Hand-over after the visit to the rehabilitation clinic group.

They want a pneumatic hand rehabilitation glove with a table-top pump unit, for stroke patients who can't open or close the hand themselves. The first order is for left hands. Volume is 20,000 sets a year.

**The hand**
- Average adult: knuckle to middle joint 43 mm, on to the end joint 35 mm, 22 mm to the tip. Thumb and little finger: 33 mm between the two driven joints, then 22 mm.
- All five digits close together, from straight to a fist, and are opened again under power.
- Closing: 3 N at each fingertip of the open hand. The therapists also want to know what is left in a fist. Opening: 1 N at each fingertip.
- A full stroke in 3 s at the fastest setting.
- Nothing electrical on the patient. The glove weighs under 200 g.

**Use**
- Sessions of 20 minutes, three a day, about 10 s a cycle, for two years, indoors up to 35 °C.
- The patient works the unit with the other hand: closing and opening time set separately, one press to start or pause, remaining minutes in view.
- The force stays limited even if the control fails. With the power cut, the hand is free within 2 s, whichever way it was moving.
- The clinic must be able to replace a leaking finger without sewing.

**The unit**
- It stands on a bedside tray: at most 270 mm wide, 200 mm deep with the air hose plugged in (without the hose itself), and 120 mm high. The hand must be able to lie 1 m away.
- The whole set weighs under 1.3 kg.
- It runs from the clinic's own 12 V, 2 A adapters with a 5.5 x 2.1 plug, and draws at most 13 W. Adapters of the wrong polarity are about.
- It travels by parcel, so count on shocks of 30 g.

**Cost:** 45 euros to build a set, without the adapter.

## Design

**What the hand asks for**

The knuckle is the hard case. In a lightly curled open hand the fingertip's pad, 19 mm beyond the end joint, lies about 91 mm from it, so 3 N asks for 3 x 0.091 = 0.27 N m. The middle joint needs 0.15 N m and the end joint 3 x 0.019 = 0.06 N m. Opening at 1 N needs a third of that. Two years of sessions make 120 x 3 x 730 = 263,000 cycles.

**An actuator that both pushes and pulls**

A flat fabric bladder curls a finger cheaply, but under vacuum it only goes limp, so opening would need a second set. A corrugated tube on the back of the finger does both. Pressure lengthens it while the cloth beneath keeps its length, so the finger curls; vacuum shortens it and straightens the finger. The wearer's joint is the bearing.

One bellows along a whole finger would be some 122 mm long. Its buckling load falls with the square of length, to about a sixteenth of a 30 mm piece's. So each driven joint gets its own bellows and a rigid neck lies over each bone between them: three bellows on index, middle and ring finger, two on thumb and little finger, thirteen in all.

**Size of the bellows**

The folds are 17 mm across, 12 mm at the roots, with a 0.6 mm wall. The mid-wall diameter averages 13.9 mm, so 120 kPa pushes with about 152 mm² x 0.12 = 18 N; I rate it at 18.8 N. The axis lies 13 mm above the cloth, 13.4 mm from the woven face that returns the thrust: 18.8 x 13.4 = 0.25 N m. The hooked tip bellows has 8.4 mm of lever and gives 0.16 N m. A bellows 3 mm slimmer all over would push with 11 N and leave 0.15 N m at the knuckle.

So the end and middle joints have margin and the knuckle has none. Against a stiff finger the bellows arches, which adds lever. I estimate 0.29 N m in the open hand, 0.19 at 40 degrees and 0.09 in a fist, because the stretched folds take from the push and the bellows, pulled straighter, loses lever.

The bellows are soft TPU. Blow moulding thins the wall where it stretches furthest, at the crests. I injection-mould them on a steel core, which sets the wall everywhere; air strips them off, stretching the roots from 10.8 to 15.8 mm, by 46%.

**Fingers that can be changed without a needle**

Sewing the bellows in would be simplest, but a leak would then mean unpicking the glove. Instead each finger is a chain that is assembled and leak-tested aside. Polycarbonate necks and inlets carry barbed spigots, and a closed stainless ring is swaged over each cuff. A T-shaped keel under each fitting snaps into a nylon saddle, and the tip bellows' closed end buttons into an eye over the last bone.

Neck saddles are heat-staked to keepers under the cloth, whose studs also trap the finger's elastic loop. The first saddle of each finger must lead the knuckle's moment into the hand, so it stands on a 50 mm stay of glass-filled nylon, padded with foam. Over some 40 mm, 0.29 N m presses with 7 N at the tail. The stay, 9 x 2.5 mm with rounded edges, sees about 290 / 8.9 = 33 MPa.

The cloth is a woven face on foam, die-cut with its firm way along the fingers, each finger in one piece from hand panel to tip. At its narrowest neck, 25 mm less a 3.6 mm stud hole, it carries 18.8 / 21.4 = 0.88 N/mm. Elastic pockets, a thumb strap and a hook closure hold the hand.

**One air channel**

A valve and hose for each finger would allow single-finger exercises. Nobody asks for those, and the 45 euro aim decides against them: all bellows share one pressure. One 6 x 4 hose, 1.2 m long, feeds a one-to-five manifold under the cuff.

Separate pressure and vacuum pumps would add 305 g and save at most two valves of 40 g, which takes the set to about 1.4 kg, over the limit. So one diaphragm pump does both, with identical three-way valves on its inlet and outlet. With the inlet valve on, it fills the glove from the filter; with the outlet valve on, it empties the glove through the silencer.

A third valve stands open at rest and is held shut only while one of the others is on. Cutting the power therefore vents the glove from pressure or vacuum. A spring relief valve at 120 kPa and a vacuum breaker at -60 kPa set the working pressures without software.

A stroke needs about 0.2 L of free air: some 80 cm³ swinging through 1.8 bar, plus the bellows' growth. At 11 L/min that is 1.1 s of free flow; against back pressure I count on 2 s.

**Packing the unit**

The pump is 101 mm long. Standing up, on a floor 6.5 mm above the table and under 31 mm of control board and knobs, it would make the unit 139 mm high. So it lies on the left with the valves beside it, and the boards hang from the upper shell. The seam and panel lean 8 degrees toward the user.

Both shells are moulded in ABS with walls of mostly 3 mm, which 20,000 a year justifies. Jack and air socket sit in a rear niche. The hose plug is acetal; its 1.5 mm O-ring has 1.2 mm of gap, a squeeze of 20%.

The motor lies in an EPDM sleeve under a steel strap. A parcel shock of 30 g makes 0.305 x 30 x 9.81 = 90 N, 45 N on each foot of the strap. At 7.9 mm from the screw, whose hole leaves 12.8 mm of width, that bends the 1.5 mm sheet with 74 MPa from the shock alone, about half the 140 MPa at which soft sheet steel yields. The squeezed rubber pushes harder: at a modulus of some 3 MPa, 0.2 x 3 x 16 x 43 = 410 N, enough to bend the feet. They need thicker sheet or less squeeze, then a drop test. A steel plate over a foam pad clamps the three valves.

**Controls, wiring and the wrong adapter**

Two turned aluminium knobs, 26 mm across the grip, set the two times. A chromed button starts and pauses, and a two-digit display counts down behind a clear pane. The power switch has a red rocker and sits on the panel, behind the left knob; in the rear niche the free hand would have to feel for it between plug and hose. There are no pressure or finger sensors, which also serves the cost.

Series diodes guard against a reversed adapter, a fuse against a short circuit, and the pump has its own resettable fuse. Valves have two-pole plugs, the pump three, the supply four and the control board five, so none mates with another kind's socket. The three valve leads can still be swapped with each other; wire colours and the final test must catch that. The leads lie in loops, so the upper shell can lie behind the lower one, plugged in.

**Order of assembly**

The glove is sewn flat and bare. Then the saddles are staked and the chains snapped in, so no needle comes near a bellows; the tubes follow, then the cuff band, sewn on well behind the bellows. In the unit, sockets, valves and pump go into the lower shell, and boards, switch, knobs and button into the upper. Four screws from below close it. I lay the glove out on a foam hand, which is not part of the set.

**Check against the brief**

- Average left hand: met within 1 mm, with joints 42.7 and 34.4 mm apart on the long fingers, 32.9 mm on the others, and 22 mm to the tip.
- 3 N in the open hand: to be tested. Plain push times lever gives 2.8 N; only the arching lifts the estimate to 3.2 N. A relief valve at 130 kPa, or wider folds, must give 3 N without it.
- Left in a fist: about 1.4 N, and 2.2 N at 40 degrees. A finger that resists with the full 3 N will not be closed all the way. The middle joint bends further and may give less; this has to be worked out.
- Opening at 1 N: to be tested. At -60 kPa, 8.7 N gives 1.3 N lightly curled, but only about 1.0 N at straight. For a margin, the vacuum must be deeper or the folds wider.
- Straight to fist: missed at the straight end; the fist is to be tested. Only the wearer's own joint stops a finger at straight, so the vacuum can bend a limp finger backwards. Before release each driven joint needs a stop there; it adds to the glove's mass and cost. At the knuckle, 1.0 N at a fingertip 97 mm away makes 0.10 N m. How a stop on soft cloth can hold that, and still let the joint close, has to be worked out. The model has no such stops.
- Stroke in 3 s: to be tested; estimate 2 s.
- Two years: to be tested. The roots see up to 45% strain in a fist, and their fatigue life is unknown; if they crack, more folds are needed. The pump's maker must confirm 730 hours.
- Limited force: met, by two spring valves that open at 120 and -60 kPa without power. Free within 2 s: to be tested. There is no emergency stop besides the power switch, which is why that sits in view on the panel.
- Nothing electrical on the patient: met. Separate times, one-press start and countdown: met in knobs, button and display; the software is still to be tested.
- Finger changed without sewing: met, as a whole chain; how easily its hooks can be spread is to be tested.
- Size: met, at 238 mm wide, about 173 mm deep over the plug and 99 mm high. Reach of 1 m: met with 1.2 m of hose.
- Mass: met by estimate without the stops at straight, 1.17 kg for the set and 170 g for the glove. That leaves under 30 g for all thirteen stops; the glove is to be weighed with them.
- Power: missed at a stall, where the pump alone draws 1.8 A x 12 V = 22 W until its fuse trips; the controller must limit that current, at starting too. Just met in steady running, by the rated values: 7 W for the pump, 5 W for two valves and 0.7 W for the control, 12.7 W. Reversed adapter: to be met by the diodes, which the model's power board doesn't carry yet.
- Use at 35 °C: to be tested with the vents in place.
- Parcel shocks: to be tested once the strap's feet are changed. They carry the shock itself, but not the rubber's push with it, and the pump's head, which only rests on its pad, needs a hold.
- 45 euros: not costed; the parts and the work must be priced first. One channel, one pump, three equal valves and no sensors serve it.

design.py (build123d, millimetres) builds the pieces and their assembly, and ends with product, the parts list, where each made piece names the folder of its shop programs. Its other words: bodies: what moves as one, the first standing still; joins: how the copies of a body hold; joints: a tree, each at 0 in the pose drawn; cables: drawn only; order: each copy with the way it comes from, and how far; show: about six seconds of the product at work; slings: cloth or cord fast to two bodies; bends: pressed aside as the other moves; yearly: how many are made in a year; spec: the ratings, loads, sizes and flows of such a product; drives: what moves each axis; tools: tool points with their payload. Part 1 of 3:

FILE: design.py
"""Pneumatic hand rehabilitation glove (left hand) with its table-top pump unit."""

import math
from functools import cache

from build123d import *


UP = (Align.CENTER, Align.CENTER, Align.MIN)
DOWN = (Align.CENTER, Align.CENTER, Align.MAX)
DRAFT = 1
CRUSH, CRUSH_RIB_D, SEAT_PLAY = 0.12, 0.8, 0.15  # a pushed-on seat has play, and ribs that its shaft crushes by this much
GLUE_GAP = 0.15  # play of glued round seats, on the diameter

# ======================================================================================================================
# Pump unit. Sizes are in the unit's frame, whose XY plane is the seam between the shells.
# ======================================================================================================================
TILT = 8  # seam and panel lean toward the user
SEAM_HEIGHT = 42  # over the table, at the unit's middle
UNIT = Location((0, 0, SEAM_HEIGHT), (TILT, 0, 0))
TABLE = UNIT.inverse()
HALF_WIDTH, HALF_DEPTH, FULLNESS = 119, 75, 3.1
WALL = 3
GATE_LAND = (12, 1.4)  # flat at the back of the lower shell, where its gate is cut off
LIP_HEIGHT, LIP_OUTER, LIP_INNER, LIP_PLAY = 2.5, 1.35, 2.35, 0.15  # tongue of the lower shell, in from the seam

# Upper shell, row by row from the middle: x, height of the dome, the console's share in the section
HOOD_ROWS = [(0, 41, 1), (18, 41, 1), (34, 40, 1), (47, 39, 1), (56, 38, 1), (62, 37, 1), (65.5, 36.5, 1), (68, 36, 0.92), (70, 35.5, 0.7),
             (72, 35, 0.44), (74, 34.5, 0.23), (76.5, 33.8, 0.09), (80, 32.7, 0.02), (84.5, 31, 0), (90, 28.6, 0), (97, 24.8, 0), (104, 20, 0),
             (110, 14.8, 0), (114.5, 9.8, 0), (117.5, 5.2, 0), (118.7, 2.4, 0)]
DOME_FULLNESS, DOME_LEAN = 2.1, 0.05
# Side view of the console: share of the shell's depth, height at the middle, height at the edge
CONSOLE_HALF = 66
CONSOLE_PROFILE = [(-1, 0, 0), (-0.98, 10, 10), (-0.945, 22, 22), (-0.89, 33, 33), (-0.81, 40, 40), (-0.66, 45, 43.5), (-0.4, 49, 46),
                   (0, 50.5, 46), (0.42, 50, 43), (0.75, 49.5, 43), (0.9, 42.5, 37.5), (0.975, 22, 20), (1, 0, 0)]
PROFILE_RUN = [0, 10, 21, 32, 42, 56, 78, 108, 139, 164, 178, 197, 217]  # length along that profile
PANEL_Z, PANEL_WALL = 40, 2
PANEL_WIDTH, PANEL_FRONT, PANEL_BACK, PANEL_CORNER = 113, -52, 35, 2
RECESS_MARGIN, RECESS_SLOPE = 1, 25
OVERLAY = 0.25
KNOB_X, CONTROL_Y, BUTTON_X, DISPLAY_Y = 42, -29, 9, 12
ROCKER_X, ROCKER_Y = -42, 26.5  # the power switch, in reach of the free hand; its tabs pass between the two boards
KNOB_SPOTS = [(-KNOB_X, CONTROL_Y), (KNOB_X, CONTROL_Y)]
POT_HOLE, BUTTON_HOLE, WINDOW_PLAY = 7.4, 6.6, 1
PANE, PANE_LAP, PANE_PLAY, PANE_GAP = 0.5, 4, 0.3, 0.2  # the display's window, and its lap between shell and overlay

# Lower shell, from the seam down to its level underside
UNDERSIDE, TUB_ROWS, TUB_FULLNESS = 3.5, 8, 3.4
SIDE_TAPER, SIDE_BELLY, FRONT_TAPER, BACK_TAPER, TUB_EDGE = 14, 6, 7, 4.5, 2.5
FOOT_D, FOOT_TIP_D, FOOT_HEIGHT = 20, 17.5, 4.5
FOOT_SPOTS = [(side * 66, y) for side in (-1, 1) for y in (-50, 42)]
VENT_WIDTH, VENT_LENGTH, VENT_PITCH, VENT_COUNT, VENT_Y = 2.5, 22, 7, 8, 40

# Bosses for 2.9 mm tapping screws
SCREW_D, SCREW_HEAD_D, SCREW_HEAD_HEIGHT, SCREW_SHORT, SCREW_LONG = 2.9, 5.5, 2.4, 9.5, 13
BOSS_D, PILOT_D, CLEARANCE_D, RIB = 6.2, 2.3, 3.2, 1.6
PILOT_DEPTH, BOSS_FLOOR, BOSS_CORE = 9.5, 1.8, 3.2  # the lower shell's tall bosses are cored from below
TOWER_TOP, TOWER_D, TOWER_BORE, BRACE_TOP = 14, 10, 6.4, -2
SHELL_SCREWS = [(-26, -55, 37), (26, -55, 37), (-86, 22, 25), (86, 22, 25)]  # x, y, end of the pilot hole

# Rear niche with the two sockets
NICHE_HALF, NICHE_TOP, NICHE_Y, NICHE_WALL, PORT_Z = 60, -9, 60, 2, -20
REAR = Location((0, NICHE_Y, PORT_Z - 0.25), (-90 - DRAFT, 0, 0))  # z points out of the wall
JACK_X, JACK_THREAD, SOCKET_THREAD = -24, 8, 12

# Pump, 101 x 72 x 40, with its mounting
PUMP = Location((-31, -19, -9))  # middle of the motor's flange
MOTOR_D, MOTOR_LENGTH, TAG_LENGTH, TAG_Y = 38, 59, 4, 13
CRANKCASE, PUMP_HEIGHT, PUMP_BACK, PUMP_HEAD = 38, 40, 53, 20
PUMP_PORT_D, PUMP_PORT_BORE, PUMP_PORT_LENGTH, PUMP_PORT_Z, PUMP_PORT_YS = 6.5, 3.5, 9, 15, (38, 48)
SLEEVE_WALL, SLEEVE_LENGTH, SLEEVE_STRETCH, SLEEVE_SQUEEZE, CRADLE_X, CRADLE_SPAN = 3, 42, 1, 0.6, -61, 30
REST_Y, REST_SPAN, REST_LENGTH = 32, 7, 36  # two ribs and a foam pad under the head
STRAP_SHEET, STRAP_WIDTH, STRAP_DROP, STRAP_HOLE_Y, STRAP_END, STRAP_BEND, STRAP_CORNER = 1.5, 16, 5, 30, 36, 1.5, 2

# Valves
VALVE_XS, VALVE_Y = (53, 75, 31), -13  # on the pump's inlet, on its outlet, and the vent
SOCKET_X = VALVE_XS[2]
VALVE_WIDTH, VALVE_HEIGHT, VALVE_FRAME, VALVE_HEAD, VALVE_HEAD_D, VALVE_PORT = 18, 20, 30, 14, 14, 8
VALVE_HALF = (VALVE_FRAME + VALVE_HEAD) / 2
VALVE_MID, COIL_Y, VALVE_RIB_SPAN = VALVE_XS[0], VALVE_Y + VALVE_HEAD / 2, 16
PLATE_SHEET, PLATE_WIDTH, PLATE_HOLE_X, PLATE_END = 1.5, 12, 36, 41
PAD_SHEET, PAD_SQUEEZE, PAD_LENGTH = 3, 1, 62  # foam under the plate takes up the valves' tolerance
TEE_LEG, LINK_GAP = 10, 2
TEE_Y = VALVE_Y + VALVE_HALF + VALVE_PORT + LINK_GAP + TEE_LEG
PUMP_TUBE_D, PUMP_TUBE_BORE, PUMP_TUBE_BEND, PUMP_TUBE_SKEW, PUMP_TUBE_PEAK = 9, 5, 22.5, 17, 33

# Hose plug
PLUG_NOSE_D, PLUG_NOSE, PLUG_GRIP_D, PLUG_GRIP, SOCKET_BORE, SOCKET_FLANGE = 7.8, 12, 12, 24, 8, 5
GRIP_RIBS, GRIP_RIB_PITCH, LATCH_TAB = 4, 4, (6, 12, 4.5)
FERRULE_D, FERRULE_LENGTH, FERRULE_AT, FERRULE_CRIMP = 6.8, 6, 1, 0.2
SEAL_BORE, SEAL_CORD, SEAL_ROOT, SEAL_GROOVE, SEAL_AT = 5.5, 1.5, 5.6, 2.1, 9
LATCH_D, LATCH_ROOT, LATCH_AT, LATCH_GROOVE = 7, 6.6, 2.5, 1.6

# Boards
BOARD = 1.6
POT_FRONT = 10  # from the control board to the back of the panel
CONTROL_TOP = PANEL_Z - PANEL_WALL - POT_FRONT
CONTROL = Location((0, 0, CONTROL_TOP - BOARD))
CONTROL_HALF, CONTROL_FRONT, CONTROL_BACK = 53, -44, 22
CONTROL_SCREWS = [(-22, -38), (22, -38), (-46, 18), (46, 18)]
CONTROL_SOCKET = (-42, 7)
POWER_X, POWER_Y, POWER_Z, POWER_LENGTH, POWER_WIDTH = -30, 45, 24, 72, 32
POWER = Location((POWER_X, POWER_Y, POWER_Z), (180, 0, 0))  # its parts hang down
POWER_SCREWS = [(-31, -11, 39), (31, -11, 45), (-31, 11, 40), (31, 11, 37)]  # x, y on the board, end of the pilot hole
# The supply has four poles, the pump three and each valve two, so that no plug mates with another kind's socket; only the outer poles are wired
POWER_ROW = -10
POWER_SUPPLY, POWER_PUMP = (-20, POWER_ROW), (-7, POWER_ROW)
POWER_SOCKETS = [(x, POWER_ROW) for x in range(4, 23, 9)]  # inlet valve, outlet valve, vent valve
POWER_STAGES = [(x, POWER_ROW) for x in range(-11, 12, 11)]  # switching stages of pump, inlet valve and outlet valve
POWER_LINK = (-14, 11)
XH_PITCH, XH_HEIGHT, XH_PLUG_TOP, PIN_HOLE = 2.5, 7, 9.5, 1  # JST XH
DISPLAY_WIDTH, DISPLAY_DEPTH, DISPLAY_HEIGHT, DISPLAY_PITCH, DISPLAY_ROWS = 15, 14, 7, 2.54, 10.16  # 0.36 inch, two digits
DISPLAY_PIN_D, DISPLAY_PIN = 0.5, 3.5  # its pins are cropped to this length
POT_WIDTH, POT_BUSH, POT_BUSH_LENGTH, POT_SHAFT, POT_LENGTH, POT_FLAT, POT_FLAT_LENGTH = 9.5, 7, 5, 6, 15, 4.5, 7  # 9 mm type, D shaft
POT_PIN_Y, POT_PIN_PITCH, POT_PIN_HOLE, POT_LUG_X, POT_LUG_HOLE = 7.5, 2.5, 1, 4.8, 1.8
TACT_WIDTH, TACT_BODY, TACT_HEIGHT, TACT_STEM, TACT_PINS, TACT_HOLE, TACT_TRAVEL = 6, 3.5, 13, 3.5, (6.5, 4.5), 1.1, 0.25
ROCKER_RIM, ROCKER_CUT, ROCKER_DEPTH, ROCKER_TAB, ROCKER_TILT = (15, 10.5, 1.5), (13.6, 8.6), 10.5, 6, 11

# Knobs and button
KNOB_D, KNOB_HEIGHT, SKIRT_D, SKIRT_RIM, SKIRT_HEIGHT, KNOB_EDGE, KNOB_LIFT = 26, 16, 30, 1, 3.5, 0.5, 1.5
KNOB_RECESS_D, KNOB_RECESS, INSERT_D, INSERT_LENGTH, INSERT_LEAD, INSERT_FLAT_Y = 20, 4.5, 10, 10, 0.3, 4.3
MARK_FROM, MARK_TO, MARK_WIDTH, MARK_DEPTH, KNOB_TURNS = 7.5, 11, 1, 0.3, (0, -40)
BUTTON_D, BUTTON_HEIGHT, BUTTON_SKIRT_D, BUTTON_SKIRT, BUTTON_EDGE, BUTTON_LIFT = 11, 6.5, 13, 1, 0.5, 1
BUTTON_SHANK_D, BUTTON_SHANK, BUTTON_CORE, BUTTON_WALL, BUTTON_SLIT = 6, 5, 2.7, 1.3, 1.2
BUTTON_BORE_DEPTH = CONTROL_TOP + TACT_HEIGHT - (PANEL_Z + BUTTON_LIFT - BUTTON_SHANK)

# ======================================================================================================================
# Glove. Sizes are in the hand's frame: x toward the thumb, y toward the fingers, z = 0 on the show face of the cloth.
# ======================================================================================================================
HAND = Location((155, -31, 140), (96.5, -16, 37.5))
CLOTH, FACE_CLOTH, WEBBING = 2, 0.8, 1  # the cloth is a woven face on foam
PALM = 34  # thickness of the gloved hand
SEAM_Y, WRIST_Y = 37, -50
CREASE_RADIUS = 9
LITTLE_SIDE = (-40.5, 30, 195, 8, 7)  # a point of the crease, the way round the hand, slope and width of that side
THUMB_SIDE = (47.5, 30, -27, 24, 19.5)
FINGERS = {"Thumb": (63, 31, 67), "Index": (17, 42.5, 91), "Middle": (-14, 56, 94), "Ring": (-31, 41, 107), "Little": (-58.5, 60, 114)}  # first ring, heading
LONG, SHORT = ("Index", "Middle", "Ring"), ("Thumb", "Little")

# Bellows of TPU, 85 Shore A (E = 20 MPa), injection moulded on a steel core that sets wall and bore; air strips them off, stretching the roots by 46%.
# Their lengths run from retaining ring to retaining ring. They are moulded in the curve in which they lie, with round crests
# 1.2 bar pushes with 18.8 N, swells the crests by 0.3 and strains the wall by 4%; -0.6 bar pulls with 8.7 N. Their spring rate is 0.44 N/mm.
# Against a finger that doesn't give, a bellows arches by 4 to 6 mm and stays there; its roots then see up to 45% of elastic strain, as in a fist.
PUSH = 18.8
FOLD_D, CREST_RADIUS, ROOT_RADIUS, BELLOWS_WALL = 17, 0.75, 0.2, 0.6
CUFF_D, CUFF_LENGTH, LAND, BEAD_AT, BEAD_HEIGHT, BEAD_HALF = 12, 2, 1.2, 1.3, 0.3, 0.6  # from its ring, a cuff reaches by LAND toward the folds
CUFF_BORE = CUFF_D - 2 * BELLOWS_WALL
SPIGOT_D, SPIGOT_BARB_D, SPIGOT_BARB, SPIGOT_END, NECK_BORE = 11, 11.4, 0.7, 2.7, 6  # it stretches the cuff, and its barb lies behind the ring
NECK_D, NECK_RIB_D, NECK_SPAN, NECK_RIB_PITCH, NECK_RIB_HALF, COLLAR_D, COLLAR_WIDTH = 9.5, 10.2, 16, 2.4, 0.6, 11.8, 0.8
COLLAR_AT = CUFF_LENGTH + 0.1
COLLAR_END = COLLAR_AT + COLLAR_WIDTH
INLET_NECK, INLET_CONE = 11.5, 12.5
AXIS_HEIGHT = 13
JOINT_LENGTH, JOINT_ARC, JOINT_FOLDS = 30, 14, 11
BASE_LENGTH, BASE_ARC, BASE_FOLDS = 27, 14, 10
TIP_LENGTH, TIP_ARC, TIP_FOLDS = 30, 64, 10
SHOULDER, TIP_SEAT, TIP_STEM_D, TIP_HEAD_D, TIP_HEAD, TIP_CORE = 0.9, 2, 6, 7.6, 3, 3.6  # closed end that is buttoned into the anchor
RING_D, RING_WIDTH, RING_SQUEEZE = 14, 0.8, 0.15  # the closed ring squeezes the cuff's wall by a quarter, all round
RING_BORE = SPIGOT_D + 2 * (BELLOWS_WALL - RING_SQUEEZE)
# The T-shaped keel under each neck and inlet, and the two hooks of the saddle into which it snaps
KEEL_LENGTH, KEEL_WIDTH, KEEL_FLANGE, KEEL_WEB, KEEL_DEPTH, KEEL_PLAY, INLET_KEEL = 8, 8, 1.4, 2, 7.6, 0.1, 6.5
HOOK_ARM, HOOK_CATCH, HOOK_HEAD, SEAT_RIB, STOP_WALL, STOP_WIDTH, STOP_RISE = 1, 0.6, 1.9, 1.4, 1.2, 5.6, 1
SADDLE_PLATE, SADDLE_WIDTH, STITCH_HOLE = 2, 12, 1.2
HOOK_FLARE = 5  # the hooks also hold the keel sideways, so they widen toward their roots
CATCH_PLAY, GATE_NOTCH, GATE_NOTCH_DEPTH = 0.2, 3, 0.6  # room over the keel's flange, and in the seat for the stub of the keel's gate
KEEPER_PLATE, KEEPER_STUDS = 1.5, (-7.8, 7.8)  # the keeper under the cloth, on whose studs a neck's saddle is staked
# The stay under the cloth that carries each inlet saddle on two studs; places are along the finger, from the first ring
STAY_FRONT, STAY_BACK, STAY_WIDTH, STAY_PLATE, STAY_STITCHES, STAY_PAD, STAY_PAD_WIDTH = 5, -45, 9, 2.5, (-32, -40), 2, 10
STUDS, STUD_D, STUD_COLLAR_D, STUD_HEAD_D, STUD_HEAD, STUD_LUG = (1, -14), 2.5, 3.5, 3.8, 1, 7
STUD_HOLE, STUD_PUNCH = STUD_D + 0.2, STUD_COLLAR_D + 0.1
ANCHOR_PLATE, ANCHOR_WIDTH, ANCHOR_START, ANCHOR_END, ANCHOR_CORNER = 1.2, 13, 4, 18.5, 2  # along the finger's last bone
ANCHOR_STITCHES, ANCHOR_STITCH_Y, ANCHOR_HOLE, EYE_D, CHEEK, CHEEK_Y = (6.3, 9.7), 4, 1.5, 11, 1.1, 4.5  # the stitches lie behind the eye
TUBE_D, TUBE_BORE, BARB_D, BARB_LENGTH, BARB_BORE = 6, 4, 4.8, 8, 2.2  # 6 x 4 tubing
FITTING_D, FITTING_COLLAR, FITTING_PLUG, FITTING_BORE = 8, 3, 5, 3.4
MANIFOLD = Location((-5, -39, 5))  # under the cuff
MANIFOLD_D, MANIFOLD_BORE, MANIFOLD_HALF, OUTLET_PITCH, INLET_X, CAP_FLANGE, CAP_PLUG = 10, 6.4, 28, 11.5, 12, 1.5, 2.5
LUG_WIDTH, LUG_LENGTH, LUG_HEIGHT, LUG_STITCH_Y = 4.6, 20, 1.6, 7.7  # two feet, sewn to the hand panel
LUG_XS = (-1.5 * OUTLET_PITCH, 1.5 * OUTLET_PITCH)

# Blue cloth on foam, cut with its firm way along the fingers: each finger's runs unbroken from the hand panel to the tip, and returns the bellows' thrust.
STRIP_RADIUS, THUMB_STRIP_RADIUS = 56, 4
TIP_BEND, LAST_BONE, FINGERTIP = (2, 0, 0, 40, 8), 22, 19  # the cloth's bend over a finger's last joint, and its length beyond; the same on all five
# Where each panel leaves the seam (x of the hand, right and left), then its corners before the first neck, along and across the finger
PANEL_ROOTS = {"Thumb": ((79.5, 55.5), [], [(17, 17, 4)]),
               "Index": ((29.5, 1.2), [(21, -16)], [(21, 16)]),
               "Middle": ((1, -21.7), [], [(21, 11), (6, 9)]),
               "Ring": ((-21.9, -41), [], [(21, 11)]),
               "Little": ((-41.2, -56), [(10, -9)], [(-8.5, 9.5, 3)])}
# Right and left edge of each finger's cloth at its necks, at the crotch between them, and at the tip
NECK_EDGES = {"Thumb": [(-15, 17.5)], "Index": [(-16, 19.5), (-14, 14)], "Middle": [(-15, 15), (-14, 14)], "Ring": [(-15, 13), (-14, 11)], "Little": [(-14, 14)]}
CROTCH_AT, CROTCH_EDGES = 21, {"Index": (-14.5, 19.5), "Middle": (-14.5, 16), "Ring": (-14.5, 11.5)}
TIP_HALVES, TIP_CORNER = {"Thumb": 14.5, **dict.fromkeys(LONG, 13.5), "Little": 12.5}, 3.5
SEAM_RUNS = [(-55, -38), (-24, 9), (24.5, 29.5), (73, 79.5)]  # where no saddle or strap covers the seam to the hand panel
# Elastic bands round the fingers: width, and depth under the cloth. A pocket's ends are turned out and sewn along the cloth's edge; a loop is a closed ring
POCKETS = {"Fingertip pocket": (18, 14), "Thumb pocket": (20, 18), "Little pocket": (16, 12.5)}
LOOPS = {"Finger loop": (19, 18.5), "Wide loop": (21, 21.5)}
POCKET_AT, POCKET_END, LOOP_BAND, LOOP_BACK, LOOP_CORNER, LOOP_GAP, SEAM_TAB, SEAM_BEND = 6, 16, 9, 1.5, 5, 0.6, 2.5, 1.5
THUMB_STRAP = (38.5, 36, 66)  # where it starts to roll round the thumb's web, and its heading
THUMB_STRAP_WIDTH, THUMB_STRAP_BACK, THUMB_STRAP_PALM, PATCH_LENGTH = 24, 45, 52, 30
CUFF_TOP, CUFF_RADIUS, CUFF_SIDE, CUFF_SLOPE, CUFF_HEM = 11.2, 15.5, (-45, 4, 190), 75, 5
CUFF_FRONT, CUFF_BACK = (5.5, 0.5), (-45, -50)  # its edges' y on the little finger's and on the thumb's side
THREAD, STITCH_PITCH, HEM_PITCH, OVERLOCK, ZIGZAG, HEM = 0.4, 2.5, 3.5, 1.8, 3.5, 2  # the thread, its stitches, and the widths of its seams
CLOSURE, CLOSURE_LENGTH, CLOSURE_WIDTH = (13, -30), 38, 22


# ======================================================================================================================
# Shapes that several pieces share
# ======================================================================================================================
def sin(degrees):
    return math.sin(math.radians(degrees))


def cos(degrees):
    return math.cos(math.radians(degrees))


def tan(degrees):
    return math.tan(math.radians(degrees))


def spot(place, x=0, y=0, z=0):
    """A point of a placed piece."""
    return (place * Pos(x, y, z)).position


def way(place, x=0, y=0, z=0):
    return spot(place, x, y, z) - place.position


def turned(profile):
    """A round body about Z from its (radius, z) corners."""
    with BuildPart() as body:
        with BuildSketch(Plane.XZ):
            with BuildLine():
                Polyline(*profile, close=True)
            make_face()
        revolve(axis=Axis.Z)
    return body.part


def post(x, y, start, end, diameter, taper=DRAFT / 2):
    """A drafted upright boss or core pin: it has its diameter at start and widens toward end (narrows, with a negative taper)."""
    return Pos(x, y) * turned([(0, start), (diameter / 2, start), (diameter / 2 + abs(end - start) * tan(taper), end), (0, end)])


def barbs(root, length=BARB_LENGTH, crest=BARB_D):
    """Corners of a two-toothed hose tail that runs from z = root by length."""
    high, low = crest / 2, crest / 2 - 0.3
    return [(r, root + share * length) for r, share in ((low, 0), (low, 0.25), (high, 0.25), (high, 0.35), (low, 0.6), (high, 0.6), (high, 0.7), (low - 0.1, 1))]


def tail(root, length=BARB_LENGTH, crest=BARB_D):
    return turned([(0, 0), (crest / 2 - 0.3, 0), *barbs(root, length, crest), (0, root + length)])


def tubing(path, outside=TUBE_D, bore=TUBE_BORE):
    """A tube along a path: its two swept skins, closed by a ring at each end."""
    skins = [Shell.sweep(Wire.make_circle(d / 2, Plane(path @ 0, z_dir=path % 0)), path) for d in (outside, bore)]
    rims = [[Wire(skin.edges().sort_by(lambda edge: (edge.center(CenterOf.MASS) - path @ end).length)[0]) for skin in skins] for end in (0, 1)]
    return Solid(Shell([*skins[0].faces(), *skins[1].faces(), *[Face(outer, [inner]) for outer, inner in rims]]))


def hose_path(start, points, end):
    """From the root of one barb, along its z, through points to the root of another."""
    first, last = spot(start, z=BARB_LENGTH), spot(end, z=BARB_LENGTH)
    with BuildLine() as path:
        Line(spot(start, z=0.2), first)
        Spline(first, *points, last, tangents=(way(start, z=1), way(end, z=-1)), tangent_scalars=(1.1, 1.1))
        Line(last, spot(end, z=0.2))
    return path.wire()


# Cloth is drawn flat, its show face at z = 0, and curled over bends: (x, y, heading, angle, radius of its middle).
# A bend starts on the line through x, y that lies square to the heading; a positive angle curls away from the show face.
def bends(x, y, heading, *steps):
    """Parallel bends, each after its flat run: steps are (run, angle, radius)."""
    found, reach = [], 0
    for run, angle, radius in steps:
        reach += run
        found.append((x + reach * cos(heading), y + reach * sin(heading), heading, angle, radius))
        reach += allowance(found[-1])
    return found


def allowance(bend):
    return bend[4] * math.radians(abs(bend[3]))


def start_of(bend):
    return Location((bend[0], bend[1], 0), (0, 0, bend[2]))


def curl(arm, thickness=CLOTH, share=1):
    """Where the flat cloth goes beyond the bends of an arm, or a share of the way through the last."""
    place = Location()
    for bend in arm:
        part = share if bend is arm[-1] else 1
        centre = -thickness / 2 - math.copysign(bend[4], bend[3])
        place *= start_of(bend) * Pos(0, 0, centre) * Rot(0, bend[3] * part, 0) * Pos(-allowance(bend) * part, 0, -centre) * start_of(bend).inverse()
    return place


def flat(place, x=0, y=0, z=0):
    point = spot(place, x, y, z)
    return point.X, point.Y


def blank(outline):
    """The flat piece from its corners (x, y) or (x, y, radius)."""
    with BuildSketch() as sketch:
        with BuildLine():
            Polyline(*[corner[:2] for corner in outline], close=True)
        make_face()
        for x, y, radius in (corner for corner in outline if len(corner) == 3):
            fillet(sketch.vertices().sort_by_distance((x, y, 0))[0], radius)
    return sketch.face()


def sewn(outline, thickness, *arms, holes=()):
    """A piece of cloth as it lies on the hand; holes are punched for studs."""
    whole = blank(outline)
    for hole in holes:
        whole -= Pos(*hole) * Face(Wire.make_circle(STUD_PUNCH / 2))

    def between(before, after):
        face = whole
        if before:
            face = face.split(Plane(start_of(before) * Pos(allowance(before), 0) * Rot(0, 90, 0)))
        for bend in after:
            face = face.split(Plane(start_of(bend) * Rot(0, -90, 0)))
        return Solid.extrude(face, (0, 0, -thickness))

    def section(arm, share):
        line = start_of(arm[-1]) * Pos(allowance(arm[-1]) * share, 0)
        corners = [flat(line.inverse(), *corner[:2]) for corner in outline]
        ys = [ya + (yb - ya) * xa / (xa - xb) for (xa, ya), (xb, yb) in zip(corners, corners[1:] + corners[:1]) if (xa > 0) != (xb > 0)]
        place = curl(arm, thickness, share) * line
        return Wire.make_polygon([spot(place, 0, y, z) for y, z in ((min(ys), 0), (max(ys), 0), (max(ys), -thickness), (min(ys), -thickness))])

    with BuildPart() as cloth:
        add(between(None, [arm[0] for arm in arms]))
        for arm in arms:
            for k, bend in enumerate(arm, 1):
                steps = 4 + abs(round(bend[3])) // 20
                add(Solid.make_loft([section(arm[:k], step / steps) for step in range(steps + 1)]))
                add(curl(arm[:k], thickness) * between(bend, arm[k:k + 1]))
    return cloth.part


# ======================================================================================================================
# Pump unit: shells
# ======================================================================================================================
def oval(half_width, front, back, fullness, plane=Plane.XY):
    """A full oval, between an ellipse and a rectangle."""
    turns = range(0, 360, 9)
    reach = [(abs(cos(t)) ** fullness + abs(sin(t)) ** fullness) ** (-1 / fullness) for t in turns]
    points = [plane.from_local_coords((half_width * r * sin(t), (front + back + (back - front) * r * cos(t)) / 2)) for t, r in zip(turns, reach)]
    return Wire([Edge.make_spline(points, periodic=True, parameters=list(range(len(points) + 1)))])


def seam(inset, z=0):
    return oval(HALF_WIDTH - inset, inset - HALF_DEPTH, HALF_DEPTH - inset, FULLNESS, Plane.XY.offset(z))


@cache
def hood(inset=0):
    """The upper shell's skin, a dome with the console across it; with inset, the room under it."""
    shrink = [1 - inset / size for size in (HALF_WIDTH, HALF_DEPTH, CONSOLE_PROFILE[7][2])]
    sections = []
    for x, dome, share in [(-x, *rest) for x, *rest in HOOD_ROWS[:0:-1]] + HOOD_ROWS:
        half, points = HALF_DEPTH * (1 - (abs(x) / HALF_WIDTH) ** FULLNESS) ** (1 / FULLNESS), []
        for along, middle, edge in CONSOLE_PROFILE:
            console = middle + (edge - middle) * (x / CONSOLE_HALF) ** 2
            rise = (1 - abs(along) ** DOME_FULLNESS) ** (1 / DOME_FULLNESS)
            y, z = half * along * (1 - (1 - share) * DOME_LEAN * rise), share * console + (1 - share) * dome * rise
            points.append(Vector(x * shrink[0], y * shrink[1], z * shrink[2]))
        sections.append(Wire([Edge.make_spline(points, parameters=PROFILE_RUN), Edge.make_line(points[-1], points[0])]))
    return Solid.make_loft(sections)


def recess(grow=0):
    """The panel's pocket, which runs out over the console's front."""
    half, back = PANEL_WIDTH / 2 + RECESS_MARGIN + grow, PANEL_BACK + RECESS_MARGIN + grow
    with BuildPart() as pocket:
        for rise in (0, 20):
            flare = rise * tan(RECESS_SLOPE)
            with BuildSketch(Plane.XY.offset(PANEL_Z - grow + rise)):
                with Locations((0, back + flare)):
                    RectangleRounded(2 * (half + flare), 2 * HALF_DEPTH, PANEL_CORNER + grow, align=(Align.CENTER, Align.MAX))
        loft()
    return pocket.part


def window_outline(grow=0):
    half_width, half_depth = ((size + WINDOW_PLAY) / 2 + grow for size in (DISPLAY_WIDTH, DISPLAY_DEPTH))
    return [(sx * half_width, DISPLAY_Y + sy * half_depth, 0.5 + grow / 2) for sx, sy in ((-1, -1), (1, -1), (1, 1), (-1, 1))]


@cache
def hood_outside():
    rebate = blank(window_outline(PANE_LAP + PANE_PLAY))
    with BuildPart() as outside:
        add(hood())
        add(recess(), mode=Mode.SUBTRACT)
        with BuildSketch(Plane.XY.offset(PANEL_Z)):
            add(rebate)
        extrude(amount=-PANE, mode=Mode.SUBTRACT)
    return outside.part


@cache
def hood_inside():
    """What the upper shell's core fills: the room, the rebate for the tongue and the panel's openings, less the bosses."""
    bosses = [(x, y, TOWER_TOP, end) for x, y, end in SHELL_SCREWS]
    bosses += [(x, y, CONTROL_TOP, PANEL_Z - PANEL_WALL + 0.6) for x, y in CONTROL_SCREWS]
    bosses += [(*flat(POWER, x, y), POWER_Z, end) for x, y, end in POWER_SCREWS]
    opening = blank(window_outline())
    with BuildPart() as room:
        add(hood(WALL))
        add(recess(PANEL_WALL), mode=Mode.SUBTRACT)
        add(Solid.make_loft([seam(LIP_OUTER - LIP_PLAY), seam(LIP_OUTER + 0.3 - LIP_PLAY, LIP_HEIGHT + LIP_PLAY)]))
        add([post(x, y, z, 60, BOSS_D) for x, y, z, _ in bosses], mode=Mode.SUBTRACT)
        add([post(x, y, z, end, PILOT_D, -DRAFT / 2) for x, y, z, end in bosses])
        with BuildSketch(Plane.XY.offset(PANEL_Z)):
            with Locations(*KNOB_SPOTS):
                Circle(POT_HOLE / 2)
            with Locations((BUTTON_X, CONTROL_Y)):
                Circle(BUTTON_HOLE / 2)
            with Locations((ROCKER_X, ROCKER_Y)):
                Rectangle(*ROCKER_CUT)
        extrude(amount=-PANEL_WALL - 1)
        with BuildSketch(Plane.XY.offset(PANEL_Z - PANE)):
            add(opening)
        extrude(amount=-PANEL_WALL)
    return room.part


def make_upper_shell():
    with BuildPart() as shell:
        add(hood_outside())
        add(hood_inside(), mode=Mode.SUBTRACT)
    return shell.part


@cache
def tub(inset=0):
    """The lower shell's skin, from the tilted seam to the level underside; with inset, the room in it."""
    sections = [seam(1.1 * inset)]
    for share in (row / TUB_ROWS for row in range(1, TUB_ROWS + 1)):
        height = SEAM_HEIGHT + share * (UNDERSIDE + inset - SEAM_HEIGHT)
        plane = Plane(TABLE * Location((0, 0, height), (TILT * (1 - share), 0, 0)))
        edge = TUB_EDGE * share ** 8 + inset * (1.1 - 0.55 * share ** 4)
        sections.append(oval(HALF_WIDTH - SIDE_TAPER * share - SIDE_BELLY * share ** 2 - edge, FRONT_TAPER * share + edge - HALF_DEPTH,
                             HALF_DEPTH - BACK_TAPER * share - edge, FULLNESS + (TUB_FULLNESS - FULLNESS) * share, plane))
    return Solid.make_loft(sections)


def niche(grow=0):
    with BuildPart() as pocket:
        with BuildSketch(Plane.XY.offset(NICHE_TOP + grow)):
            with Locations((0, NICHE_Y - grow + (NICHE_TOP + grow - PORT_Z) * tan(DRAFT))):
                RectangleRounded(2 * (NICHE_HALF + grow), 40, 3 + grow, align=(Align.CENTER, Align.MIN))
        extrude(amount=-50, taper=-DRAFT)
    return pocket.part


def rear_holes(reach=0):
    """The two openings in the niche, from the room behind its wall to reach outside it."""
    with BuildPart() as holes:
        with BuildSketch(Plane(Pos(0, -WALL) * REAR)):
            with Locations((JACK_X, 0)):
                Circle(JACK_THREAD / 2 + 0.15)
            with Locations((SOCKET_X, 0)):
                Circle(SOCKET_THREAD / 2 + 0.15)
        extrude(amount=WALL + reach, dir=(0, 1, 0))
    return holes.part


def rib(x, y, length, width, top):
    with BuildPart() as wall:
        with BuildSketch(Plane.XY.offset(top)):
            with Locations((x, y)):
                Rectangle(length, width)
        extrude(amount=-40, taper=-DRAFT / 2)
    return wall.part


STRAP_SEAT = PUMP.position.Z - STRAP_DROP
STRAP_SCREWS = [(CRADLE_X, PUMP.position.Y + side * STRAP_HOLE_Y) for side in (-1, 1)]
PLATE_SEAT = PORT_Z + VALVE_HEIGHT / 2 + PAD_SHEET - PAD_SQUEEZE
PLATE_SCREWS = [(VALVE_MID + side * PLATE_HOLE_X, COIL_Y) for side in (-1, 1)]
FLOOR_BOSSES = [(x, y, STRAP_SEAT) for x, y in STRAP_SCREWS] + [(x, y, PLATE_SEAT) for x, y in PLATE_SCREWS]
REST = PUMP * Pos(CRANKCASE / 2, REST_Y, -PUMP_HEIGHT / 2 - PAD_SHEET)


def cradles():
    """Two ribs carry the pump's sleeve, two stop its ends, two carry the head, and two notched ones the valves."""
    with BuildPart() as ribs:
        for span, radius in ((CRADLE_SPAN, MOTOR_D / 2 + SLEEVE_WALL - SLEEVE_SQUEEZE), (SLEEVE_LENGTH + RIB + 0.6, MOTOR_D / 2 + 1)):
            add([rib(CRADLE_X + side * span / 2, PUMP.position.Y, RIB, MOTOR_D + 10, PUMP.position.Z - 8) for side in (-1, 1)])
            with Locations(PUMP * Rot(0, 90, 0)):
                Cylinder(radius, 200, mode=Mode.SUBTRACT)
        add([rib(*flat(REST, 0, side * REST_SPAN / 2), REST_LENGTH, RIB, REST.position.Z + PAD_SQUEEZE) for side in (-1, 1)])
        seat = PORT_Z - VALVE_HEIGHT / 2
        add([rib(VALVE_MID, COIL_Y + side * VALVE_RIB_SPAN / 2, max(VALVE_XS) - min(VALVE_XS) + VALVE_WIDTH + 4, RIB, seat + 3) for side in (-1, 1)])
        with Locations(*[(x, COIL_Y, seat) for x in VALVE_XS]):
            Box(VALVE_WIDTH + 0.3, VALVE_FRAME, 3, align=UP, mode=Mode.SUBTRACT)
    return ribs.part


def tongue():
    with BuildPart() as lip:
        add(Solid.make_loft([seam(LIP_OUTER), seam(LIP_OUTER + 0.3, LIP_HEIGHT)]))
        add(Solid.make_loft([seam(LIP_INNER + 0.2), seam(LIP_INNER + 0.1, LIP_HEIGHT)]), mode=Mode.SUBTRACT)
    return lip.part


def tower_bores():
    """The screws' wells, entered from below."""
    return [post(x, y, TOWER_TOP - WALL, -60, TOWER_BORE) for x, y, _ in SHELL_SCREWS]


def towers():
    return [post(x, y, TOWER_TOP, -60, TOWER_D) for x, y, _ in SHELL_SCREWS]


def braces():
    """Ribs that tie each tower to the nearest wall, and the two front towers to each other"""
    (_, front, _), (half, _, _), *sides = SHELL_SCREWS
    return [rib(0, front, 2 * half, RIB, BRACE_TOP - 8), *[rib(side * half, front - 15, RIB, 30, BRACE_TOP) for side in (-1, 1)],
            *[rib(x + math.copysign(20, x), y, 40, RIB, BRACE_TOP) for x, y, _ in sides]]


@cache
def tub_outside():
    with BuildPart() as outside:
        add(tub())
        with Locations((0, HALF_DEPTH - 0.4)):
            Box(GATE_LAND[0], 1, GATE_LAND[1], align=DOWN)
        add(niche(), mode=Mode.SUBTRACT)
        with Locations(*[TABLE * Pos(x, y, FOOT_HEIGHT) for x, y in FOOT_SPOTS]):
            Cone(FOOT_D / 2 + 1, FOOT_D / 2 + 0.3, 3, align=DOWN, mode=Mode.SUBTRACT)
        add([post(x, y, TOWER_TOP, 0, TOWER_D) for x, y, _ in SHELL_SCREWS])
        add(tower_bores(), mode=Mode.SUBTRACT)
        add([post(x, y, z - PILOT_DEPTH - BOSS_FLOOR, -60, BOSS_CORE) for x, y, z in FLOOR_BOSSES], mode=Mode.SUBTRACT)
    return outside.part


@cache
def tub_inside():
    """What the lower shell's core fills below the seam: the room and the pilot holes, less towers, ribs and bosses."""
    with BuildPart() as room:
        add(tub(WALL))
        add([niche(NICHE_WALL), cradles(), *towers()], mode=Mode.SUBTRACT)
        add(braces(), mode=Mode.SUBTRACT)
        add([post(x, y, z, -60, BOSS_D) for x, y, z in FLOOR_BOSSES], mode=Mode.SUBTRACT)
        add([post(x, y, z, z - PILOT_DEPTH, PILOT_D, -DRAFT / 2) for x, y, z in FLOOR_BOSSES])
    return room.part


def vents():
    with BuildPart() as slots:
        with BuildSketch(Plane(TABLE).offset(UNDERSIDE)):
            with Locations((0, VENT_Y)):
                with GridLocations(VENT_PITCH, 0, VENT_COUNT, 1):
                    SlotOverall(VENT_LENGTH, VENT_WIDTH, rotation=90)
        extrude(amount=WALL + 1, dir=(0, 0, 1))
    return slots.part


def tower_holes():
    return [post(x, y, TOWER_TOP - WALL, TOWER_TOP, CLEARANCE_D) for x, y, _ in SHELL_SCREWS]


def make_lower_shell():
    with BuildPart() as shell:
        add(tub_outside())
        add(tub_inside(), mode=Mode.SUBTRACT)
        add(tongue())
        add([vents(), rear_holes(1), *tower_holes()], mode=Mode.SUBTRACT)
    return shell.part


PLUG = UNIT * REAR * Pos(SOCKET_X, 0, SOCKET_FLANGE)


# ======================================================================================================================
# Pump unit: panel
# ======================================================================================================================
OVERLAY_OUTLINE = [(side * PANEL_WIDTH / 2, y, PANEL_CORNER) for side, y in ((-1, PANEL_FRONT), (1, PANEL_FRONT), (1, PANEL_BACK), (-1, PANEL_BACK))]


def make_display_window():
    """A clear pane, bonded all round into a rebate of the shell; the overlay's adhesive seals it from above."""
    face = blank(window_outline(PANE_LAP))
    with BuildPart() as pane:
        with BuildSketch():
            add(face)
        extrude(amount=PANE)
    return pane.part


def make_overlay():
    """Self-adhesive film that laps the display's window. The power switch's rim stands on the shell, in a cut-out."""
    face = blank(OVERLAY_OUTLINE).cut(blank(window_outline()))
    with BuildPart() as film:
        with BuildSketch():
            add(face)
            with Locations(*KNOB_SPOTS):
                Circle(POT_HOLE / 2, mode=Mode.SUBTRACT)
            with Locations((BUTTON_X, CONTROL_Y)):
                Circle(BUTTON_HOLE / 2, mode=Mode.SUBTRACT)
            with Locations((ROCKER_X, ROCKER_Y)):
                Rectangle(ROCKER_RIM[0] + 1, ROCKER_RIM[1] + 1, mode=Mode.SUBTRACT)
        extrude(amount=OVERLAY)
    return film.part


KNOB_PROFILE = [(SKIRT_D / 2, 0), (SKIRT_D / 2, SKIRT_RIM), (KNOB_D / 2, SKIRT_HEIGHT), (KNOB_D / 2, KNOB_HEIGHT - KNOB_EDGE), (KNOB_D / 2 - KNOB_EDGE, KNOB_HEIGHT)]
KNOB_BORE_TOP = KNOB_RECESS + INSERT_LENGTH


def make_knob():
    with BuildPart() as knob:
        add(turned([(0, 0), *KNOB_PROFILE, (0, KNOB_HEIGHT)]))
        Cylinder(KNOB_RECESS_D / 2, KNOB_RECESS, align=UP, mode=Mode.SUBTRACT)
        Cylinder(INSERT_D / 2, KNOB_BORE_TOP, align=UP, mode=Mode.SUBTRACT)
        with Locations((0, 0, KNOB_RECESS)):
            Cone(INSERT_D / 2 + INSERT_LEAD, INSERT_D / 2, INSERT_LEAD, align=UP, mode=Mode.SUBTRACT)
        with BuildSketch(Plane.XY.offset(KNOB_HEIGHT)):
            with Locations((0, -(MARK_FROM + MARK_TO) / 2)):
                SlotCenterToCenter(MARK_TO - MARK_FROM, MARK_WIDTH, rotation=90)
        extrude(amount=-MARK_DEPTH, mode=Mode.SUBTRACT)
    return knob.part


def crush_ribs(shaft, turns, start, end):
    """Round ribs in a seat, each reaching CRUSH into its shaft, with a lead-in at start."""
    rib = turned([(0, start), (CRUSH_RIB_D / 2 - 0.25, start), (CRUSH_RIB_D / 2, start + 0.8), (CRUSH_RIB_D / 2, end), (0, end)])
    return [Rot(0, 0, turn) * Pos((shaft + CRUSH_RIB_D) / 2 - CRUSH, 0) * rib for turn in turns]

def shaft_seat():
    """The hole for a 6 mm D shaft. The flat carries the torque, and two ribs press the shaft against it."""
    with BuildPart() as seat:
        with BuildSketch():
            Circle((POT_SHAFT + SEAT_PLAY) / 2 + 0.05)
            with Locations((0, POT_FLAT + 0.06 - POT_SHAFT / 2)):
                Rectangle(2 * POT_SHAFT, POT_SHAFT, align=(Align.CENTER, Align.MIN), mode=Mode.SUBTRACT)
        extrude(amount=INSERT_LENGTH, taper=DRAFT / 2)
        add(crush_ribs(POT_SHAFT, (225, 315), 0.3, INSERT_LENGTH), mode=Mode.SUBTRACT)
    return seat.part


def make_knob_insert():
    """Glued into the knob; a flat keeps the stub of its gate clear of the bore"""
    with BuildPart() as insert:
        Cylinder((INSERT_D - GLUE_GAP) / 2, INSERT_LENGTH, align=UP)
        chamfer(insert.edges().sort_by(Axis.Z)[-1], 0.5)
        with Locations((0, INSERT_FLAT_Y + INSERT_D / 2)):
            Box(INSERT_D, INSERT_D, INSERT_LENGTH, align=UP, mode=Mode.SUBTRACT)
        add(shaft_seat(), mode=Mode.SUBTRACT)
    return insert.part


def button_cores():
    """The ring-shaped hollow under the head, and the ribbed hole for the switch's stem. A slit makes two springy legs of the shank."""
    roof, step = BUTTON_HEIGHT - BUTTON_WALL, BUTTON_BORE_DEPTH - BUTTON_SHANK
    inner, outer, lean = BUTTON_SHANK_D / 2, BUTTON_D / 2 - BUTTON_WALL + 0.2, roof * tan(DRAFT / 2)
    seat = post(0, 0, -BUTTON_SHANK, step, TACT_STEM + SEAT_PLAY, -DRAFT / 2).cut(*crush_ribs(TACT_STEM, (40, 140, 220, 320), 0.3 - BUTTON_SHANK, step))
    with BuildPart() as slit:
        with BuildSketch(Plane.XY.offset(-BUTTON_SHANK)):
            Rectangle(BUTTON_SLIT, BUTTON_SHANK_D + 1)
        extrude(amount=BUTTON_SHANK + roof, taper=DRAFT / 2)
    return [turned([(inner, 0), (outer, 0), (outer - lean, roof), (inner + lean, roof)]), seat.fuse(post(0, 0, step, roof, BUTTON_CORE, -DRAFT / 2)), slit.part]


def make_button_cap():
    head, skirt, shank, lean = BUTTON_D / 2, BUTTON_SKIRT_D / 2, BUTTON_SHANK_D / 2, BUTTON_SHANK * tan(DRAFT)
    with BuildPart() as cap:
        add(turned([(0, -BUTTON_SHANK), (shank - lean, -BUTTON_SHANK), (shank, 0), (skirt, 0), (skirt, BUTTON_SKIRT), (head + lean, BUTTON_SKIRT + BUTTON_EDGE),
                    (head, BUTTON_HEIGHT - BUTTON_EDGE), (head - BUTTON_EDGE, BUTTON_HEIGHT), (0, BUTTON_HEIGHT)]))
        add(button_cores(), mode=Mode.SUBTRACT)
    return cap.part


# ======================================================================================================================
# Pump unit: boards and what stands on them
# ======================================================================================================================
def xh_pins(poles):
    return [((k - (poles - 1) / 2) * XH_PITCH, 0) for k in range(poles)]


DISPLAY_PINS = [(k * DISPLAY_PITCH * side, -side * DISPLAY_ROWS / 2) for side in (1, -1) for k in range(-2, 3)]
POT_PINS = [(k * POT_PIN_PITCH, -POT_PIN_Y) for k in (-1, 0, 1)]
POT_LUGS = [(side * POT_LUG_X, 0) for side in (-1, 1)]
TACT_LEGS = [(sx * TACT_PINS[0] / 2, sy * TACT_PINS[1] / 2) for sy in (1, -1) for sx in (-1, 1)]
CONTROL_OUTLINE = [(side * CONTROL_HALF, y, 2) for side, y in ((-1, CONTROL_FRONT), (1, CONTROL_FRONT), (1, CONTROL_BACK), (-1, CONTROL_BACK))]
POWER_OUTLINE = [(sx * POWER_LENGTH / 2, sy * POWER_WIDTH / 2, 2) for sx, sy in ((-1, -1), (1, -1), (1, 1), (-1, 1))]


def bare_board(outline, holes):
    """holes: places of the parts, their pins, and the drill."""
    face = blank(outline)
    with BuildPart() as board:
        with BuildSketch():
            add(face)
            for places, pins, drill in holes:
                with Locations(*[(place[0] + x, place[1] + y) for place in places for x, y in pins]):
                    Circle(drill / 2, mode=Mode.SUBTRACT)
        extrude(amount=BOARD)
    return board.part


def make_control_board():
    return bare_board(CONTROL_OUTLINE, [(CONTROL_SCREWS, [(0, 0)], CLEARANCE_D), (KNOB_SPOTS, POT_PINS, POT_PIN_HOLE), (KNOB_SPOTS, POT_LUGS, POT_LUG_HOLE),
                                        ([(BUTTON_X, CONTROL_Y)], TACT_LEGS, TACT_HOLE), ([(0, DISPLAY_Y)], DISPLAY_PINS, PIN_HOLE), ([CONTROL_SOCKET], xh_pins(5), PIN_HOLE)])


def make_power_board():
    return bare_board(POWER_OUTLINE, [(POWER_SCREWS, [(0, 0)], CLEARANCE_D), ([POWER_SUPPLY], xh_pins(4), PIN_HOLE), ([POWER_PUMP], xh_pins(3), PIN_HOLE),
                                      (POWER_SOCKETS, xh_pins(2), PIN_HOLE), ([POWER_LINK], xh_pins(5), PIN_HOLE)])


def make_xh_socket(poles):
    length = (poles + 1) * XH_PITCH
    with BuildPart() as socket:
        with Locations((0, -0.5)):
            Box(length - 0.1, 5.7, XH_HEIGHT, align=UP)
        with Locations((0, -0.5, 2)):
            Box(length - 1.7, 4.1, XH_HEIGHT, align=UP, mode=Mode.SUBTRACT)
        with Locations((0, 2, 3)):
            Box(1.5, 2, XH_HEIGHT, align=UP, mode=Mode.SUBTRACT)  # key slot
        with Locations(*xh_pins(poles)):
            Box(0.6, 0.6, 3.4, align=DOWN)
    return socket.part


def make_xh_plug(poles):
    with BuildPart() as plug:
        with Locations((0, -0.5, 2)):
            Box((poles + 1) * XH_PITCH - 1.8, 4, XH_PLUG_TOP - 2, align=UP)
        with Locations((0, 1.8, 3.2)):
            Box(1.3, 0.8, XH_PLUG_TOP - 3.2, align=UP)  # key
    return plug.part


DISPLAY_FACE = POT_FRONT + PANEL_WALL - PANE - PANE_GAP
DISPLAY_SEAT = DISPLAY_FACE - DISPLAY_HEIGHT
SEGMENTS = [(0, 4.1, 0), (0, 0, 0), (0, -4.1, 0), *[(x, y, 90) for x in (-2.2, 2.2) for y in (-2.05, 2.05)]]


def make_display():
    with BuildPart() as display:
        with Locations((0, 0, DISPLAY_FACE)):
            Box(DISPLAY_WIDTH, DISPLAY_DEPTH, DISPLAY_HEIGHT, align=DOWN)
        with Locations(*[(x, y, DISPLAY_SEAT) for x, y in DISPLAY_PINS]):
            Cylinder(DISPLAY_PIN_D / 2, DISPLAY_PIN, align=DOWN)
        with BuildSketch(Plane.XY.offset(DISPLAY_FACE)):
            with GridLocations(DISPLAY_WIDTH / 2, 0, 2, 1):
                with Locations(*[Location((x, y, 0), (0, 0, turn)) for x, y, turn in SEGMENTS]):
                    SlotOverall(3.5, 0.9)
        extrude(amount=-0.2, mode=Mode.SUBTRACT)
    return display.part


def make_display_socket():
    """A low socket strip, 2.54 pitch. Two of them hold the display square, close under its window."""
    with BuildPart() as socket:
        Box(5 * DISPLAY_PITCH, 2.5, DISPLAY_SEAT, align=UP)
        with GridLocations(DISPLAY_PITCH, 0, 5, 1):
            Box(0.6, 0.4, 3, align=DOWN)
            with Locations((0, 0, DISPLAY_SEAT)):
                Cylinder(DISPLAY_PIN_D / 2 - 0.02, DISPLAY_PIN + 0.3, align=DOWN, mode=Mode.SUBTRACT)
    return socket.part


def make_pot_body():
    with BuildPart() as body:
        with Locations((0, -0.3)):
            Box(POT_WIDTH, 10.6, POT_FRONT, align=UP)
        fillet(body.edges().filter_by(Axis.Z), 0.8)
        with Locations((0, 1.8 - POT_PIN_Y, POT_FRONT / 2)):
            Box(POT_WIDTH - 1, POT_PIN_Y - 3, 1.6)
        with Locations(*[(x, y, POT_FRONT / 2) for x, y in POT_PINS]):
            Box(0.8, 0.4, POT_FRONT - 1.5, align=DOWN)
        with Locations(*[(x, y, POT_FRONT) for x, y in POT_LUGS]):
            Box(0.6, 1.5, POT_FRONT + 3.5, align=DOWN)
        with Locations((0, 0, POT_FRONT)):
            Cylinder(POT_BUSH / 2, POT_BUSH_LENGTH, align=UP)
        with Locations((0, 0, POT_FRONT - 2)):
            Cylinder(POT_SHAFT / 2 + 0.06, POT_LENGTH, align=UP, mode=Mode.SUBTRACT)
    return body.part


def make_pot_shaft():
    with BuildPart() as shaft:
        with Locations((0, 0, POT_FRONT + POT_LENGTH)):
            Cylinder(POT_SHAFT / 2, POT_LENGTH + 1.8, align=DOWN)
        chamfer(shaft.edges().sort_by(Axis.Z)[-1], 0.5)
        with Locations((0, POT_FLAT, POT_FRONT + POT_LENGTH)):
            Box(POT_SHAFT, POT_SHAFT, POT_FLAT_LENGTH, align=DOWN, mode=Mode.SUBTRACT)
    return shaft.part


def make_nut(thread, flats, height):
    with BuildPart() as nut:
        with BuildSketch():
            RegularPolygon(flats / 2, 6, major_radius=False)
            Circle(thread / 2, mode=Mode.SUBTRACT)
        extrude(amount=height)
    return nut.part


def make_tact_body():
    with BuildPart() as body:
        Box(TACT_WIDTH, TACT_WIDTH, TACT_BODY, align=UP)
        with Locations(*[(x, y, 1.3) for x, y in TACT_LEGS]):
            Box(0.6, 0.7, 4.8, align=DOWN)
        with Locations((0, 0, TACT_BODY)):
            Cylinder(TACT_STEM / 2 + 0.1, 1.3, align=DOWN, mode=Mode.SUBTRACT)
    return body.part


def make_tact_stem():
    with BuildPart() as stem:
        with Locations((0, 0, TACT_HEIGHT)):
            Cylinder(TACT_STEM / 2, TACT_HEIGHT - TACT_BODY + 0.8, align=DOWN)
        chamfer(stem.edges().sort_by(Axis.Z)[-1], 0.3)
    return stem.part


# ======================================================================================================================
# Pump unit: air side, switch and sockets
# ======================================================================================================================
def make_pump_motor():
    with BuildPart() as motor:
        with BuildSketch(Plane.YZ):
            Circle(MOTOR_D / 2)
        extrude(amount=-MOTOR_LENGTH)
        fillet(motor.edges().sort_by(Axis.X)[0], 1.5)
        with Locations(Location((-MOTOR_LENGTH, 0, 0), (0, 90, 0))):
            Cylinder(6.5, TAG_LENGTH, align=DOWN)  # rear bearing
        with Locations(*[(-MOTOR_LENGTH - TAG_LENGTH / 2, side * TAG_Y, 0) for side in (-1, 1)]):
            Box(TAG_LENGTH, 0.6, 3.5)
    return motor.part


def make_pump_head():
    """Crankcase with eccentric and rod, then the diaphragm's clamp plate and the valve head with both ports."""
    neck = PUMP_BACK - PUMP_HEAD
    with BuildPart() as head:
        with BuildSketch(Plane.YZ):
            with Locations((-MOTOR_D / 2, 0)):
                RectangleRounded(MOTOR_D / 2 + neck, PUMP_HEIGHT - 2, 12, align=(Align.MIN, Align.CENTER))
        extrude(amount=CRANKCASE)
        with BuildSketch(Plane.XZ.offset(-PUMP_BACK)):
            with Locations((CRANKCASE / 2, 0)):
                RectangleRounded(CRANKCASE, PUMP_HEIGHT, 1.5)
        extrude(amount=PUMP_HEAD + 12)
        with BuildSketch(Plane.XZ.offset(-PUMP_BACK)):
            with Locations((CRANKCASE / 2, 0)):
                with GridLocations(CRANKCASE - 9, PUMP_HEIGHT - 22, 2, 2):
                    Circle(2.8)
        extrude(amount=2, mode=Mode.SUBTRACT)  # wells of the head's screws
        with Locations(*[Location((CRANKCASE, y, PUMP_PORT_Z), (0, 90, 0)) for y in PUMP_PORT_YS]):
            add(tail(0.01, PUMP_PORT_LENGTH, PUMP_PORT_D))
            Cylinder(PUMP_PORT_BORE / 2, 3 * PUMP_PORT_LENGTH, mode=Mode.SUBTRACT)
    return head.part


SLEEVE_BORE = MOTOR_D - SLEEVE_STRETCH


def make_pump_sleeve():
    """Drawn unstretched. The motor widens it, and strap and cradle then squeeze its wall by a fifth."""
    with BuildPart() as sleeve:
        with BuildSketch(Plane.YZ):
            Circle(SLEEVE_BORE / 2 + SLEEVE_WALL)
            Circle(SLEEVE_BORE / 2, mode=Mode.SUBTRACT)
        extrude(amount=SLEEVE_LENGTH / 2, both=True)
    return sleeve.part


STRAP_RADIUS = MOTOR_D / 2 + SLEEVE_WALL - SLEEVE_SQUEEZE


def make_pump_strap():
    """An arch over the sleeve with a foot on each side; its origin lies on the motor's axis."""
    middle, foot = STRAP_RADIUS + STRAP_SHEET / 2, STRAP_SHEET / 2 - STRAP_DROP
    with BuildPart() as strap:
        with BuildLine(Plane.YZ) as path:
            FilletPolyline((-STRAP_END, foot), (-middle, foot), (-middle, 0), radius=STRAP_BEND + STRAP_SHEET / 2)
            ThreePointArc((-middle, 0), (0, middle), (middle, 0))
            FilletPolyline((middle, 0), (middle, foot), (STRAP_END, foot), radius=STRAP_BEND + STRAP_SHEET / 2)
        with BuildSketch(Plane((0, -STRAP_END, foot), x_dir=(1, 0, 0), z_dir=(0, 1, 0))):
            Rectangle(STRAP_WIDTH, STRAP_SHEET)
        sweep(path=path.wire())
        fillet([edge for edge in strap.edges().filter_by(Axis.Z) if abs(edge.center().Y) > STRAP_HOLE_Y], STRAP_CORNER)
        with Locations(*[(0, side * STRAP_HOLE_Y, foot) for side in (-1, 1)]):
            Cylinder(CLEARANCE_D / 2, 2 * STRAP_SHEET, mode=Mode.SUBTRACT)
    return strap.part


VALVE_COMMON, VALVE_TAG_X, VALVE_TAG_Y, VALVE_TAG = VALVE_HALF - VALVE_HEAD / 2, 4, 5 - VALVE_HALF, 4


def valve_passage():
    """At rest the common port on top is open to the port through the coil; the port in the head is shut."""
    return [Pos(0, VALVE_COMMON, 0) * Rot(90, 0, 0) * post(0, 0, -1.5, VALVE_COMMON + VALVE_HALF + VALVE_PORT, BARB_BORE, 0),
            post(0, VALVE_COMMON, -1.5, VALVE_HEAD_D / 2 + VALVE_PORT, PUMP_PORT_BORE, 0),
            Rot(-90, 0, 0) * post(0, 0, VALVE_HALF - 3, VALVE_HALF + VALVE_PORT, BARB_BORE, 0)]


def make_valve_coil():
    with BuildPart() as coil:
        with Locations((0, VALVE_FRAME / 2 - VALVE_HALF)):
            Box(VALVE_WIDTH, VALVE_FRAME, VALVE_HEIGHT)
            fillet(coil.edges().filter_by(Axis.X), 1.5)
            with Locations(*[(side * VALVE_WIDTH / 2, 0) for side in (-1, 1)]):
                Box(3, VALVE_FRAME - 3, VALVE_HEIGHT - 3, mode=Mode.SUBTRACT)  # open sides of the frame
        add(Rot(90, 0, 0) * tail(VALVE_HALF))
        with Locations(*[(side * VALVE_TAG_X, VALVE_TAG_Y, VALVE_HEIGHT / 2) for side in (-1, 1)]):
            Box(0.6, 2, VALVE_TAG, align=UP)
        add(valve_passage(), mode=Mode.SUBTRACT)
    return coil.part
